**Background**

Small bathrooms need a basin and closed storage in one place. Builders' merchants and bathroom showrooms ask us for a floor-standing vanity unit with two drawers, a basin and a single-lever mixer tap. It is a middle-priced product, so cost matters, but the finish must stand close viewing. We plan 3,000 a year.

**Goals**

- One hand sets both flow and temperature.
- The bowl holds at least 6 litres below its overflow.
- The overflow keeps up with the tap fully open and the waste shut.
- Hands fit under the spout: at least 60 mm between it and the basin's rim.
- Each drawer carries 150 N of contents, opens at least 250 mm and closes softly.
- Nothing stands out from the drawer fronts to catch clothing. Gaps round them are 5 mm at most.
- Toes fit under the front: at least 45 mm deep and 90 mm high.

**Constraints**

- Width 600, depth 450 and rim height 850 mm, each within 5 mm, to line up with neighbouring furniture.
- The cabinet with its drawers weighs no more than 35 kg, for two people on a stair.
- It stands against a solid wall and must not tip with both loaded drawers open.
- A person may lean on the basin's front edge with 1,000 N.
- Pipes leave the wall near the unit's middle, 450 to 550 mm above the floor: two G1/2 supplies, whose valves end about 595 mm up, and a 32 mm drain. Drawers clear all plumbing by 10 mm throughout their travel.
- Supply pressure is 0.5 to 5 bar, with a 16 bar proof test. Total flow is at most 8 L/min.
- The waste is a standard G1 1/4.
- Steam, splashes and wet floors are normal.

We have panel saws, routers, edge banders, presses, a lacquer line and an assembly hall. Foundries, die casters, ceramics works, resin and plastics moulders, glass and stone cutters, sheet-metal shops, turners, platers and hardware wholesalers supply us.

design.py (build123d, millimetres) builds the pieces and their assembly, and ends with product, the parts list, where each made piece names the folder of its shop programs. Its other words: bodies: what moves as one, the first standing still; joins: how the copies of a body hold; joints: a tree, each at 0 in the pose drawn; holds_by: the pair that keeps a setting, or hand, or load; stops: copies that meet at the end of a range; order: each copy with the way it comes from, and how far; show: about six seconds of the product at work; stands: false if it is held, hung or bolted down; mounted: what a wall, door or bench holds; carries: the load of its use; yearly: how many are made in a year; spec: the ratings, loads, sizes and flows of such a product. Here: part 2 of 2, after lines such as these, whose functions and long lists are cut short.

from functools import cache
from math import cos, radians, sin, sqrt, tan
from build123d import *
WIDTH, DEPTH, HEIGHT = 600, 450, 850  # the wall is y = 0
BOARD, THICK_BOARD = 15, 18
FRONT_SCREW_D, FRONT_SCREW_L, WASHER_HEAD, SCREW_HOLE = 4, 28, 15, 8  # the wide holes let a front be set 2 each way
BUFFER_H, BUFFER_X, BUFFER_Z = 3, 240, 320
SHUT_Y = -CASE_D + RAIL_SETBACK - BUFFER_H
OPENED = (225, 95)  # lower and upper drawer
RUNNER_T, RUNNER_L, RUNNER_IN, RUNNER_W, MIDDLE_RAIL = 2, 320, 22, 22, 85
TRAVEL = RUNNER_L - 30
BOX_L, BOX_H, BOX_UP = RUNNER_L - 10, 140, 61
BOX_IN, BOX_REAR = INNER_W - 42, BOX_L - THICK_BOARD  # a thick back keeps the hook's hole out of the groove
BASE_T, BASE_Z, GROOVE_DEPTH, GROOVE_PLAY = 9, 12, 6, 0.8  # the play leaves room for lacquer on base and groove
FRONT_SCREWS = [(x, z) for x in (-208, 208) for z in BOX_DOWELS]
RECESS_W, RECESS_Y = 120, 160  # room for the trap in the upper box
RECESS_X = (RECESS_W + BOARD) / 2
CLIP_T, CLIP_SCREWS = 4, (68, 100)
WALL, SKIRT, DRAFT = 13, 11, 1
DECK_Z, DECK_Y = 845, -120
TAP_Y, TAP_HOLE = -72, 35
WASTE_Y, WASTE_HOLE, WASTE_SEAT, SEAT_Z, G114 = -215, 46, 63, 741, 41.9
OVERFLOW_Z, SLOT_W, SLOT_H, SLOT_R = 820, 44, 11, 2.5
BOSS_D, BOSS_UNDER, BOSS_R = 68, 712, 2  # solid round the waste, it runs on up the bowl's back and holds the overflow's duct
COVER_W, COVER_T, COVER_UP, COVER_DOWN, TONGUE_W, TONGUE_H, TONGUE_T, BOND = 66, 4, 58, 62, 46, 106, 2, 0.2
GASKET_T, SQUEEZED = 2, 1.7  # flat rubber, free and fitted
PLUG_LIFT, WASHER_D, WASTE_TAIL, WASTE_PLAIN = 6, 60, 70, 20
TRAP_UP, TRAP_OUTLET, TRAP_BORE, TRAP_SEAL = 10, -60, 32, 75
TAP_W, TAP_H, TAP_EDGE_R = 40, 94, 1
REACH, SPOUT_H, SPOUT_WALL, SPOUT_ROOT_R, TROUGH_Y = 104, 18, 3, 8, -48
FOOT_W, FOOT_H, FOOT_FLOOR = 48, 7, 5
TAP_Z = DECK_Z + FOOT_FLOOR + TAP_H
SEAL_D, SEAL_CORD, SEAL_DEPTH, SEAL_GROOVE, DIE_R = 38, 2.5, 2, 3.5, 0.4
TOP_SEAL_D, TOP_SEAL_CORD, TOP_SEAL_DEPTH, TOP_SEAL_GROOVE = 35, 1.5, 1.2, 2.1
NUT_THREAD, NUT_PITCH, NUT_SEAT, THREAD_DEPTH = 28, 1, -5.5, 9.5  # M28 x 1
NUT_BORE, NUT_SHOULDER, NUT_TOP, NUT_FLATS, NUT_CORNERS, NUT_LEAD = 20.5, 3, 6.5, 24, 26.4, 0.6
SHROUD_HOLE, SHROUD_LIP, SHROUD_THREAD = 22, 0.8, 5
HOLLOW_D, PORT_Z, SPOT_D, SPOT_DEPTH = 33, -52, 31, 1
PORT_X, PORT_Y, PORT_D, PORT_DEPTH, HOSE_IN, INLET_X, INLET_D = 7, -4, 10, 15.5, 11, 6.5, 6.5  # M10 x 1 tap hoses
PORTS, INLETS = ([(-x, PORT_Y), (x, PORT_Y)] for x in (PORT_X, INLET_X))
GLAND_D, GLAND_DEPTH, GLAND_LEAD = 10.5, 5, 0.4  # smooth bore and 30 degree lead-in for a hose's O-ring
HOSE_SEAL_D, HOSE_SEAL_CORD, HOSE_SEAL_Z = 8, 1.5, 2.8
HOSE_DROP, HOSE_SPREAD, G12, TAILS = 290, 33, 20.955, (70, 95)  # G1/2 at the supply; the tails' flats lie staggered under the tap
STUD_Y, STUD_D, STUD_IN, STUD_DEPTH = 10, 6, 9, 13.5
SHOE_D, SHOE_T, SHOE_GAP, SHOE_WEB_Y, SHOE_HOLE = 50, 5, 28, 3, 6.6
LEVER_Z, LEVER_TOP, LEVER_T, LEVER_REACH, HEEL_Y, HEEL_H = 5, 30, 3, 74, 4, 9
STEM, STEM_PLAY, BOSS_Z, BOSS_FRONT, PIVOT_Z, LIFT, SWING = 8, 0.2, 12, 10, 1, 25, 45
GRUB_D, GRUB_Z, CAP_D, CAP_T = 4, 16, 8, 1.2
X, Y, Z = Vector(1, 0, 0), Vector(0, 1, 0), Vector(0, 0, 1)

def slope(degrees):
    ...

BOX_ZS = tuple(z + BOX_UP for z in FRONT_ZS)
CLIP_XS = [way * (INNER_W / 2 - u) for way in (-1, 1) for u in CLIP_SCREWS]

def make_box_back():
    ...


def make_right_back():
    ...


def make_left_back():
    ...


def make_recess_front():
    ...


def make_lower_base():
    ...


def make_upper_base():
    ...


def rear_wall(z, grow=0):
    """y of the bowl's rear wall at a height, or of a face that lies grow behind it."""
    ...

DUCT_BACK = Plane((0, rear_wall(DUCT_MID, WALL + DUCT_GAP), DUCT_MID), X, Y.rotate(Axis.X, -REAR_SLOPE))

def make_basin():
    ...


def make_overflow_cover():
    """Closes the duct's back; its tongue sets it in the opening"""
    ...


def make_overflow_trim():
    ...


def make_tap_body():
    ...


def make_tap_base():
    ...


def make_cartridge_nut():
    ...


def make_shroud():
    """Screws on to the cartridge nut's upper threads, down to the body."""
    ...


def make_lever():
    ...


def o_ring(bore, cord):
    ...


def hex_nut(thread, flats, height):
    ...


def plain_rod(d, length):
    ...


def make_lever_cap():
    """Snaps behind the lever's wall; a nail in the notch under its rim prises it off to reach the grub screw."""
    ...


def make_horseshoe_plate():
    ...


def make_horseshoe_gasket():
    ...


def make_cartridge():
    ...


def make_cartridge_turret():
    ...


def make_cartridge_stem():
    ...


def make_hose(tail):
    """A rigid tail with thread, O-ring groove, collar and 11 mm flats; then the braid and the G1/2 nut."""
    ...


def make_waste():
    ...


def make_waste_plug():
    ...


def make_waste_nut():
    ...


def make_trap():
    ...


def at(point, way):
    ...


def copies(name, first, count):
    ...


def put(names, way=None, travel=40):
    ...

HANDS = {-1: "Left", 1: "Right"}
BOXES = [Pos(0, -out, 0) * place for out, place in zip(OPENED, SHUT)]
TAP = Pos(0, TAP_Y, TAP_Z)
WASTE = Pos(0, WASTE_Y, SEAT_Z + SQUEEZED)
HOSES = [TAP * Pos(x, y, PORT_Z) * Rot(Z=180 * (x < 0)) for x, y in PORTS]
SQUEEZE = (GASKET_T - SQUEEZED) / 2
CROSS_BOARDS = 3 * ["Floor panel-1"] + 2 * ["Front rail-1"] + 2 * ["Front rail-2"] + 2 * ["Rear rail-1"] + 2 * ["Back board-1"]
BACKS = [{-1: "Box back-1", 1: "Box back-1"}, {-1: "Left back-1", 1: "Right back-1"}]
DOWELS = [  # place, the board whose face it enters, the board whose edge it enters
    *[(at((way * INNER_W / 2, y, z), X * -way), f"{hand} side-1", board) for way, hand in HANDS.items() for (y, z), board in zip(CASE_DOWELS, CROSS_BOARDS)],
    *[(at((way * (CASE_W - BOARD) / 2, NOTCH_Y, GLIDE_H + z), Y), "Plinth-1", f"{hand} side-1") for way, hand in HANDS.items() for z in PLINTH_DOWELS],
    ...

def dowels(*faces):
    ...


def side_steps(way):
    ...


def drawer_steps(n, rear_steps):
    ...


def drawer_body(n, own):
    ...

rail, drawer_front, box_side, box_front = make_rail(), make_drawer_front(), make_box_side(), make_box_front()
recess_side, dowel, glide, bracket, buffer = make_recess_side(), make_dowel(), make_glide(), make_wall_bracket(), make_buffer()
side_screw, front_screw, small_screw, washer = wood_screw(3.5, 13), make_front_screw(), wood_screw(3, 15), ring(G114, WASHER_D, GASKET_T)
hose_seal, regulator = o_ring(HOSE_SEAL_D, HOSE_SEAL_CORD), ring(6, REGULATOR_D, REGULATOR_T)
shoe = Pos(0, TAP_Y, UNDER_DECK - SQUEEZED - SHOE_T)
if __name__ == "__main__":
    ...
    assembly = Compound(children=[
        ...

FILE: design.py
        *[box * at((x, BOARD + CLIP_T, BASE_Z / 2), Y) * small_screw for box in BOXES for x in CLIP_XS],  # Clip screw
        *[box * Pos(0, 0, -BOX_UP) * drawer_front for box in BOXES],  # Drawer front
        *[box * at((x, BOARD, z), Y) * front_screw for box in BOXES for x, z in FRONT_SCREWS],  # Front screw

        *[box * at((way * BUFFER_X, 0, BUFFER_Z - BOX_UP), -Y) * buffer for box in BOXES for way in HANDS],  # Buffer
        *[box * Pos(way * BOX_IN / 2, BOX_L / 2, 0) * Rot(Z=-90 * way) * box_side for box in BOXES for way in HANDS],  # Box side
        *[box * Pos(0, BOARD, 0) * Rot(Z=180) * box_front for box in BOXES],  # Box front
        BOXES[0] * Pos(0, BOX_REAR, 0) * make_box_back(),  # Box back-1
        BOXES[0] * Pos(0, 0, BASE_Z) * make_lower_base(),  # Lower base-1
        BOXES[1] * Pos(0, BOX_REAR, 0) * make_left_back(),  # Left back-1
        BOXES[1] * Pos(0, BOX_REAR, 0) * make_right_back(),  # Right back-1
        BOXES[1] * Pos(0, 0, BASE_Z) * make_upper_base(),  # Upper base-1
        *[BOXES[1] * Pos(way * RECESS_X, 0, 0) * recess_side for way in HANDS],  # Recess side
        BOXES[1] * Pos(0, RECESS_Y, 0) * make_recess_front(),  # Recess front-1
        Pos(0, 0, 0) * make_basin(),  # Basin-1
        DUCT_BACK.offset(BOND).location * make_overflow_cover(),  # Overflow cover-1
        Pos(0, rear_wall(OVERFLOW_Z), OVERFLOW_Z) * make_overflow_trim(),  # Overflow trim-1
        WASTE * make_waste(),  # Waste-1
        WASTE * make_waste_plug(),  # Waste plug-1
        *[Pos(0, WASTE_Y, z - SQUEEZE) * washer for z in (SEAT_Z, BOSS_UNDER - SQUEEZED)],  # Waste washer
        Pos(0, WASTE_Y, BOSS_UNDER - SQUEEZED - 3) * make_waste_nut(),  # Waste nut-1
        WASTE * Pos(0, 0, -WASTE_TAIL) * make_trap(),  # Trap-1
        TAP * make_tap_body(),  # Tap body-1
        Pos(0, TAP_Y, DECK_Z) * make_tap_base(),  # Tap base-1
        Pos(0, TAP_Y, DECK_Z + SEAL_DEPTH / 2) * o_ring(SEAL_D, SEAL_CORD),  # Base seal-1
        Pos(0, TAP_Y, DECK_Z + FOOT_FLOOR - TOP_SEAL_DEPTH / 2) * o_ring(TOP_SEAL_D, TOP_SEAL_CORD),  # Body seal-1
        TAP * make_cartridge(),  # Cartridge-1
        TAP * make_cartridge_turret(),  # Cartridge turret-1
        TAP * make_cartridge_stem(),  # Cartridge stem-1
        TAP * make_cartridge_nut(),  # Cartridge nut-1
        TAP * make_shroud(),  # Shroud-1
        TAP * make_lever(),  # Lever-1
        TAP * at((0, -BOSS_FRONT, GRUB_Z), -Y) * plain_rod(GRUB_D, BOSS_FRONT - STEM / 2),  # Grub screw-1
        TAP * Pos(0, (LEVER_TOP - LEVER_T - GRUB_Z - CAP_D / 2) * slope(DRAFT) - TAP_W / 2, GRUB_Z) * Rot(X=90) * make_lever_cap(),  # Lever cap-1
        TAP * Pos(0, STUD_Y, PORT_Z + STUD_IN) * plain_rod(STUD_D, 90),  # Stud-1
        shoe * Pos(0, 0, SHOE_T - SQUEEZE) * make_horseshoe_gasket(),  # Horseshoe gasket-1
        shoe * make_horseshoe_plate(),  # Horseshoe plate-1
        shoe * Pos(0, STUD_Y, -5.2) * hex_nut(STUD_D, 10, 5.2),  # Stud nut-1
        HOSES[0] * make_hose(TAILS[0]),  # Hose-1
        HOSES[1] * make_hose(TAILS[1]),  # Long hose-1
        *[place * Pos(0, 0, HOSE_SEAL_Z) * hose_seal for place in HOSES],  # Hose seal
        *[place * Pos(HOSE_SPREAD, 0, -HOSE_DROP - 7) * regulator for place in HOSES],  # Flow regulator
    ])


def made(name, material, finish, **more):
    return {name: {"folder": name.lower().replace(" ", "_"), "material": material, "finish": finish, **more}}


def bought(name, what, material, finish, **more):
    return {name: {"bought": what, "material": material, "finish": finish, **more}}


def thread(male, d, pitch, z0, z1, x=0, y=0):
    return {"male": male, "d": d, "pitch": pitch, "from": [x, y, z0], "to": [x, y, z1]}


GREY, WHITE, G_PITCH = "#3f464e paint", "white paint", 2.309
RUNNER = f"undermount soft-close drawer runner {RUNNER_L}, 35 kg a pair"
CARTRIDGE, CLICK_WASTE = "ceramic disc mixer valve cartridge 25 mm, side outlet, 16 bar", "slotted click waste G1 1/4"
PIVOT = [0, TAP_Y, TAP_Z + PIVOT_Z]
MOUTH = [0, TAP_Y + TROUGH_Y + 2, TAP_Z - SPOUT_H / 2]  # just inside the spout, where its open trough begins
BOARDS = {**dict.fromkeys(["Left side", "Right side", "Plinth", "Drawer front"], GREY),
          **dict.fromkeys(["Floor panel", "Back board", "Box side", "Box front", "Box back", "Left back", "Right back", "Recess side", "Recess front", "Lower base", "Upper base"], WHITE)}

product = {
    "name": "Bathroom vanity unit with basin and mixer tap",
    "yearly": 3000,
    "pieces": {
        **{k: v for name, finish in BOARDS.items() for k, v in made(name, "MDF", finish).items()},  # all MDF is the moisture-resistant grade
        **made("Front rail", "MDF", GREY, folder="rail"),
        **made("Rear rail", "MDF", WHITE, folder="rail"),
        **made("Basin", "melamine", "white plastic"),
        **made("Overflow cover", "melamine", "white plastic"),  # the basin's resin
        **made("Overflow trim", "ABS", "chrome"),
        **made("Tap body", "brass CC754S", "chrome", threads=[
            thread(False, NUT_THREAD, NUT_PITCH, 0, 1.5 - THREAD_DEPTH), thread(False, STUD_D, 1, PORT_Z, PORT_Z + STUD_DEPTH - 1.5, 0, STUD_Y),
            *[thread(False, PORT_D, 1, PORT_Z + GLAND_DEPTH, PORT_Z + PORT_DEPTH - 1.5, x, y) for x, y in PORTS]]),
        **made("Tap base", "zinc", "chrome"),
        **made("Cartridge nut", "brass C360", "brass", threads=[thread(True, NUT_THREAD, NUT_PITCH, NUT_SEAT, NUT_SHOULDER)]),
        **made("Shroud", "brass C360", "chrome", threads=[thread(False, NUT_THREAD, NUT_PITCH, 0, SHROUD_THREAD)]),
        **made("Lever", "zinc", "chrome"),
        **bought("Lever cap", "snap-in cap for tap handles, 8 across, for a 5 hole", "ABS", "chrome"),
        **bought("Horseshoe plate", "horseshoe plate of an M6 tap fixing kit", "stainless steel 304", "stainless steel"),
        **bought("Horseshoe gasket", "horseshoe gasket of an M6 tap fixing kit", "rubber EPDM", "black rubber"),  # an open pad that grips the basin's underside; the O-rings in the base seal
        **bought("Dowel", "fluted beech dowel 6 x 30", "beech", "beech"),
        **bought("Glide", "screw-on floor glide 14 x 2", "HDPE", "black plastic"),
        **bought("Wall bracket", "slotted angle bracket 50 x 50 x 50 x 2", "galvanised steel DX51D", "zinc steel"),
        **{k: v for hand in HANDS.values() for k, v in {
            **bought(f"{hand} fixed rail", f"{RUNNER}, {hand.lower()}", "galvanised steel DX51D", "zinc steel", grams=260),
            **bought(f"{hand} drawer rail", f"{RUNNER}, {hand.lower()}", "galvanised steel DX51D", "zinc steel", grams=240),
            **bought(f"{hand} clip", f"locking clip with 3 mm height adjuster for undermount runner, {hand.lower()}", "acetal (POM)", "dark grey plastic")}.items()},
        "Side screw": {"bought": "WOOD 3.5x13"},

        **bought("Front screw", "washer-head drawer front screw 4 x 28", "cold-heading steel C10C", "zinc steel", threads=[thread(True, FRONT_SCREW_D, -1.8, -5, -FRONT_SCREW_L)]),
        "Clip screw": {"bought": "WOOD 3x15"},
        **bought("Glide screw", "WOOD 3x15", "stainless steel 304", "stainless steel"),
        "Buffer": {"bought": "FOOT 10x3"},
        **bought("Base seal", "ORING 38x2.5", "rubber EPDM", "black rubber"),
        **bought("Body seal", "ORING 35x1.5", "rubber EPDM", "black rubber"),
        **bought("Grub screw", "ISO4026 M4x6", "stainless steel 304", "stainless steel"),
        **bought("Stud", "ROD M6x90", "stainless steel 304", "stainless steel"),
        **bought("Stud nut", "ISO4032 M6", "brass CW617N", "brass"),
        **bought("Cartridge", CARTRIDGE, "PPS-GF40", "white plastic"),
        **bought("Cartridge turret", CARTRIDGE, "acetal (POM)", "white plastic"),
        **bought("Cartridge stem", CARTRIDGE, "brass CW617N", "brass"),
        **{k: v for name, tail in zip(("Hose", "Long hose"), TAILS) for k, v in bought(
            name, f"braided tap hose M10 x 1 to G1/2, 300 long, {tail} tail", "stainless steel 304", "stainless steel", grams=90,
            threads=[thread(True, PORT_D, 1, GLAND_DEPTH - 0.5, HOSE_IN), thread(False, G12, 1.814, -HOSE_DROP - 17, -HOSE_DROP - 7, HOSE_SPREAD)]).items()},
        **bought("Hose seal", "ORING 8x1.5", "rubber EPDM", "black rubber"),
        # hot and cold together give 6 L/min at most, which the overflow carries
        **bought("Flow regulator", "flow regulator washer for G1/2, 3 L/min", "acetal (POM)", "white plastic"),
        **bought("Waste", CLICK_WASTE, "brass CW617N", "chrome", threads=[thread(True, G114, G_PITCH, -WASTE_PLAIN, -WASTE_TAIL)]),
        **bought("Waste plug", CLICK_WASTE, "brass CW617N", "chrome"),
        **bought("Waste washer", "rubber washer for G1 1/4 waste", "rubber EPDM", "black rubber"),  # fitted with silicone, which also seals the thread
        **bought("Waste nut", "flanged back nut G1 1/4", "brass CW617N", "brass", threads=[thread(False, G114, G_PITCH, -8, 3)]),
        **bought("Trap", "bottle trap G1 1/4 to 32 pipe, 75 seal", "PP", "white plastic", threads=[thread(False, G114, G_PITCH, 0, TRAP_UP)])},
    "bodies": {
        "cabinet": ["Left side-1"],
        "lower drawer": drawer_body(1, ["Box back-1", "Lower base-1"]),
        "upper drawer": drawer_body(2, ["Left back-1", "Right back-1", "Upper base-1", "Recess front-1", *copies("Recess side", 1, 2)]),
        "turret": ["Cartridge turret-1"],
        "lever": ["Cartridge stem-1", "Lever-1", "Grub screw-1", "Lever cap-1"],
        "plug": ["Waste plug-1"]},
    "joins": [
        *[[f"Dowel-{i + 1}", board, "glue"] for i, (_, *boards) in enumerate(DOWELS) for board in boards],
        *[[face, edge, "glue"] for face, edge in dict.fromkeys((face, edge) for _, face, edge in DOWELS)],
        ["Plinth-1", "Floor panel-1", "glue"], ["Back board-1", "Floor panel-1", "glue"],
        *[[wall, "Upper base-1", "glue"] for wall in ("Recess front-1", *copies("Recess side", 1, 2))],
        *[[f"Buffer-{i + 1}", f"Drawer front-{i // 2 + 1}", "glue"] for i in range(4)],  # self-adhesive
        *[[f"{hand} clip-{n}", f"{hand} drawer rail-{n}", "snap"] for hand in HANDS.values() for n in (1, 2)],
        *[["Basin-1", other, "glue"] for other in ("Left side-1", "Right side-1", "Front rail-2", "Rear rail-1", "Overflow trim-1")],  # an elastic sealant
        ["Basin-1", "Overflow cover-1", "glue"],  # with the basin's own resin
        ["Flow regulator-1", "Hose-1", "press"], ["Flow regulator-2", "Long hose-1", "press"],
        ["Lever cap-1", "Lever-1", "snap"]],
    "joints": [
        # the runners' own soft-close springs hold a drawer shut, and squeezing its clips lets it come off them
        *[{"name": name, "type": "slide", "on": "cabinet", "moves": f"{name} drawer", "at": [0, SHUT_Y, z], "axis": [0, -1, 0], "range": [-out, TRAVEL - out]}
          for name, z, out in zip(("lower", "upper"), BOX_ZS, OPENED)],
        {"name": "mix", "type": "hinge", "on": "cabinet", "moves": "turret", "at": PIVOT, "axis": [0, 0, 1], "range": [-SWING, SWING], "holds_by": ["Cartridge turret-1", "Cartridge-1"]},
        {"name": "flow", "type": "hinge", "on": "turret", "moves": "lever", "at": PIVOT, "axis": [-1, 0, 0], "range": [0, LIFT], "holds_by": ["Cartridge stem-1", "Cartridge turret-1"]},
        # the waste's own spring lifts the plug and its click latch holds it down
        {"name": "plug", "type": "slide", "on": "cabinet", "moves": "plug", "at": [0, WASTE_Y, SEAT_Z], "axis": [0, 0, 1], "range": [0, PLUG_LIFT], "holds_by": ["Waste plug-1", "Waste-1"]}],
    "stops": [
        *[stop for n, name, out in zip((1, 2), ("lower", "upper"), OPENED) for stop in (
            {"joint": name, "at": -out, "between": [f"Buffer-{2 * n}", f"Front rail-{n}"]},
            {"joint": name, "at": TRAVEL - out, "between": [f"Left drawer rail-{n}", f"Left fixed rail-{n}"]})],
        *[{"joint": "mix", "at": end, "between": ["Cartridge turret-1", "Cartridge-1"]} for end in (-SWING, SWING)],
        *[{"joint": "flow", "at": end, "between": ["Cartridge stem-1", "Cartridge turret-1"]} for end in (0, LIFT)],
        *[{"joint": "plug", "at": end, "between": ["Waste plug-1", "Waste-1"]} for end in (0, PLUG_LIFT)]],
    "order": [
        *side_steps(-1),
        put(dowels("Left side-1"), X),
        *[put(board, X) for board in dict.fromkeys(CROSS_BOARDS)],
        put(dowels("Right side-1"), X),
        {"group": "right side", "steps": side_steps(1)}, put("@right side", X, 100),
        put(dowels("Plinth-1"), -Y), put("Plinth-1", -Y, 80),
        {"group": "basin", "steps": [
            put("Basin-1"), put("Overflow cover-1", Y, 15), put("Overflow trim-1", -Y),
            put("Waste washer-1", Z, 120), put(["Waste-1", "Waste plug-1"], Z, 190), put("Waste washer-2", -Z, 60), put("Waste nut-1", -Z, 60),
            {"group": "tap", "steps": [
                put("Tap body-1"), put(["Cartridge-1", "Cartridge turret-1", "Cartridge stem-1"], Z), put("Cartridge nut-1", Z), put("Shroud-1", Z),
                put("Lever-1", Z), put("Grub screw-1", -Y, 20), put("Lever cap-1", -Y, 10),
                put("Stud-1", -Z, 70), put("Body seal-1", -Z, 60), put("Tap base-1", -Z, 60), put("Base seal-1", -Z, 60)]},
            put("@tap", Z, 60),
            *[step for n, hose in ((1, "Hose-1"), (2, "Long hose-1")) for step in (  # the short tail first: a spanner reaches the flats under the deck
                {"group": f"hose {n}", "steps": [put(hose), put(f"Hose seal-{n}", Z, 15), put(f"Flow regulator-{n}", -Z, 20)]}, put(f"@hose {n}", -Z, 120))],
            *[{"put": [name], "path": [[0, 0, -40], [0, 40, 0]]} for name in ("Horseshoe gasket-1", "Horseshoe plate-1")], put("Stud nut-1", -Z)]},
        put("@basin", Z, 260),
        {"put": ["Trap-1"], "path": [[0, 0, -20], [0, -DEPTH, 0]]},
        {"group": "lower drawer", "steps": drawer_steps(1, [put("Lower base-1"), put("Box back-1", Y)])}, put("@lower drawer", -Y, 320),
        {"group": "upper drawer", "steps": drawer_steps(2, [
            put("Upper base-1"), put("Recess front-1", Z), put(dowels("Recess front-1"), Y), put(copies("Recess side", 1, 2), Y, 140),
            put(dowels(*BACKS[1].values()), Y), put(list(BACKS[1].values()), Y)])}, put("@upper drawer", -Y, 320)],
    "show": [
        {"move": {"lower": -OPENED[0], "upper": -OPENED[1]}, "seconds": 1.2},
        {"move": {"flow": LIFT}, "seconds": 0.7},
        {"move": {"mix": -SWING}, "seconds": 0.5},
        {"move": {"mix": SWING}, "seconds": 0.8},
        {"move": {"mix": 0, "flow": 0, "plug": PLUG_LIFT}, "seconds": 0.7},
        {"move": {"upper": TRAVEL - OPENED[1]}, "seconds": 1.1},
        {"move": {"upper": 0, "lower": 0, "plug": 0}, "seconds": 1.2}],
    "carries": [{"on": ["Lower base-1"], "newtons": 150}, {"on": ["Upper base-1"], "newtons": 150}, {"on": ["Basin-1"], "newtons": 1000}],
    "stands": False,  # it does stand, with all its weight on the glides, but loaded open drawers tip it unless it is fixed to the wall
    "mounted": copies("Wall bracket", 1, 2),  # these only stop it tipping, each by a screw and wall plug of the fitter's
    "spec": {
        "size": [WIDTH, None, TAP_Z + LEVER_TOP],
        "loads": [{"in": "Tap body-1", "bar": 16}, {"joint": "flow", "newtons": 100}],
        "flows": [
            *[{"of": "water", "bar": 5, "in": [way * (PORT_X + HOSE_SPREAD), TAP_Y + PORT_Y, TAP_Z + PORT_Z - HOSE_DROP + 5], "out": MOUTH,
               "open": {"flow": LIFT}, "shut": {"flow": 0}, "bore": 5} for way in HANDS],
            {"of": "water", "bar": 0, "in": [0, rear_wall(OVERFLOW_Z) + 3, OVERFLOW_Z], "out": [0, -5, SEAT_Z + SQUEEZED - WASTE_TAIL + TRAP_OUTLET], "bore": 5}]},
}
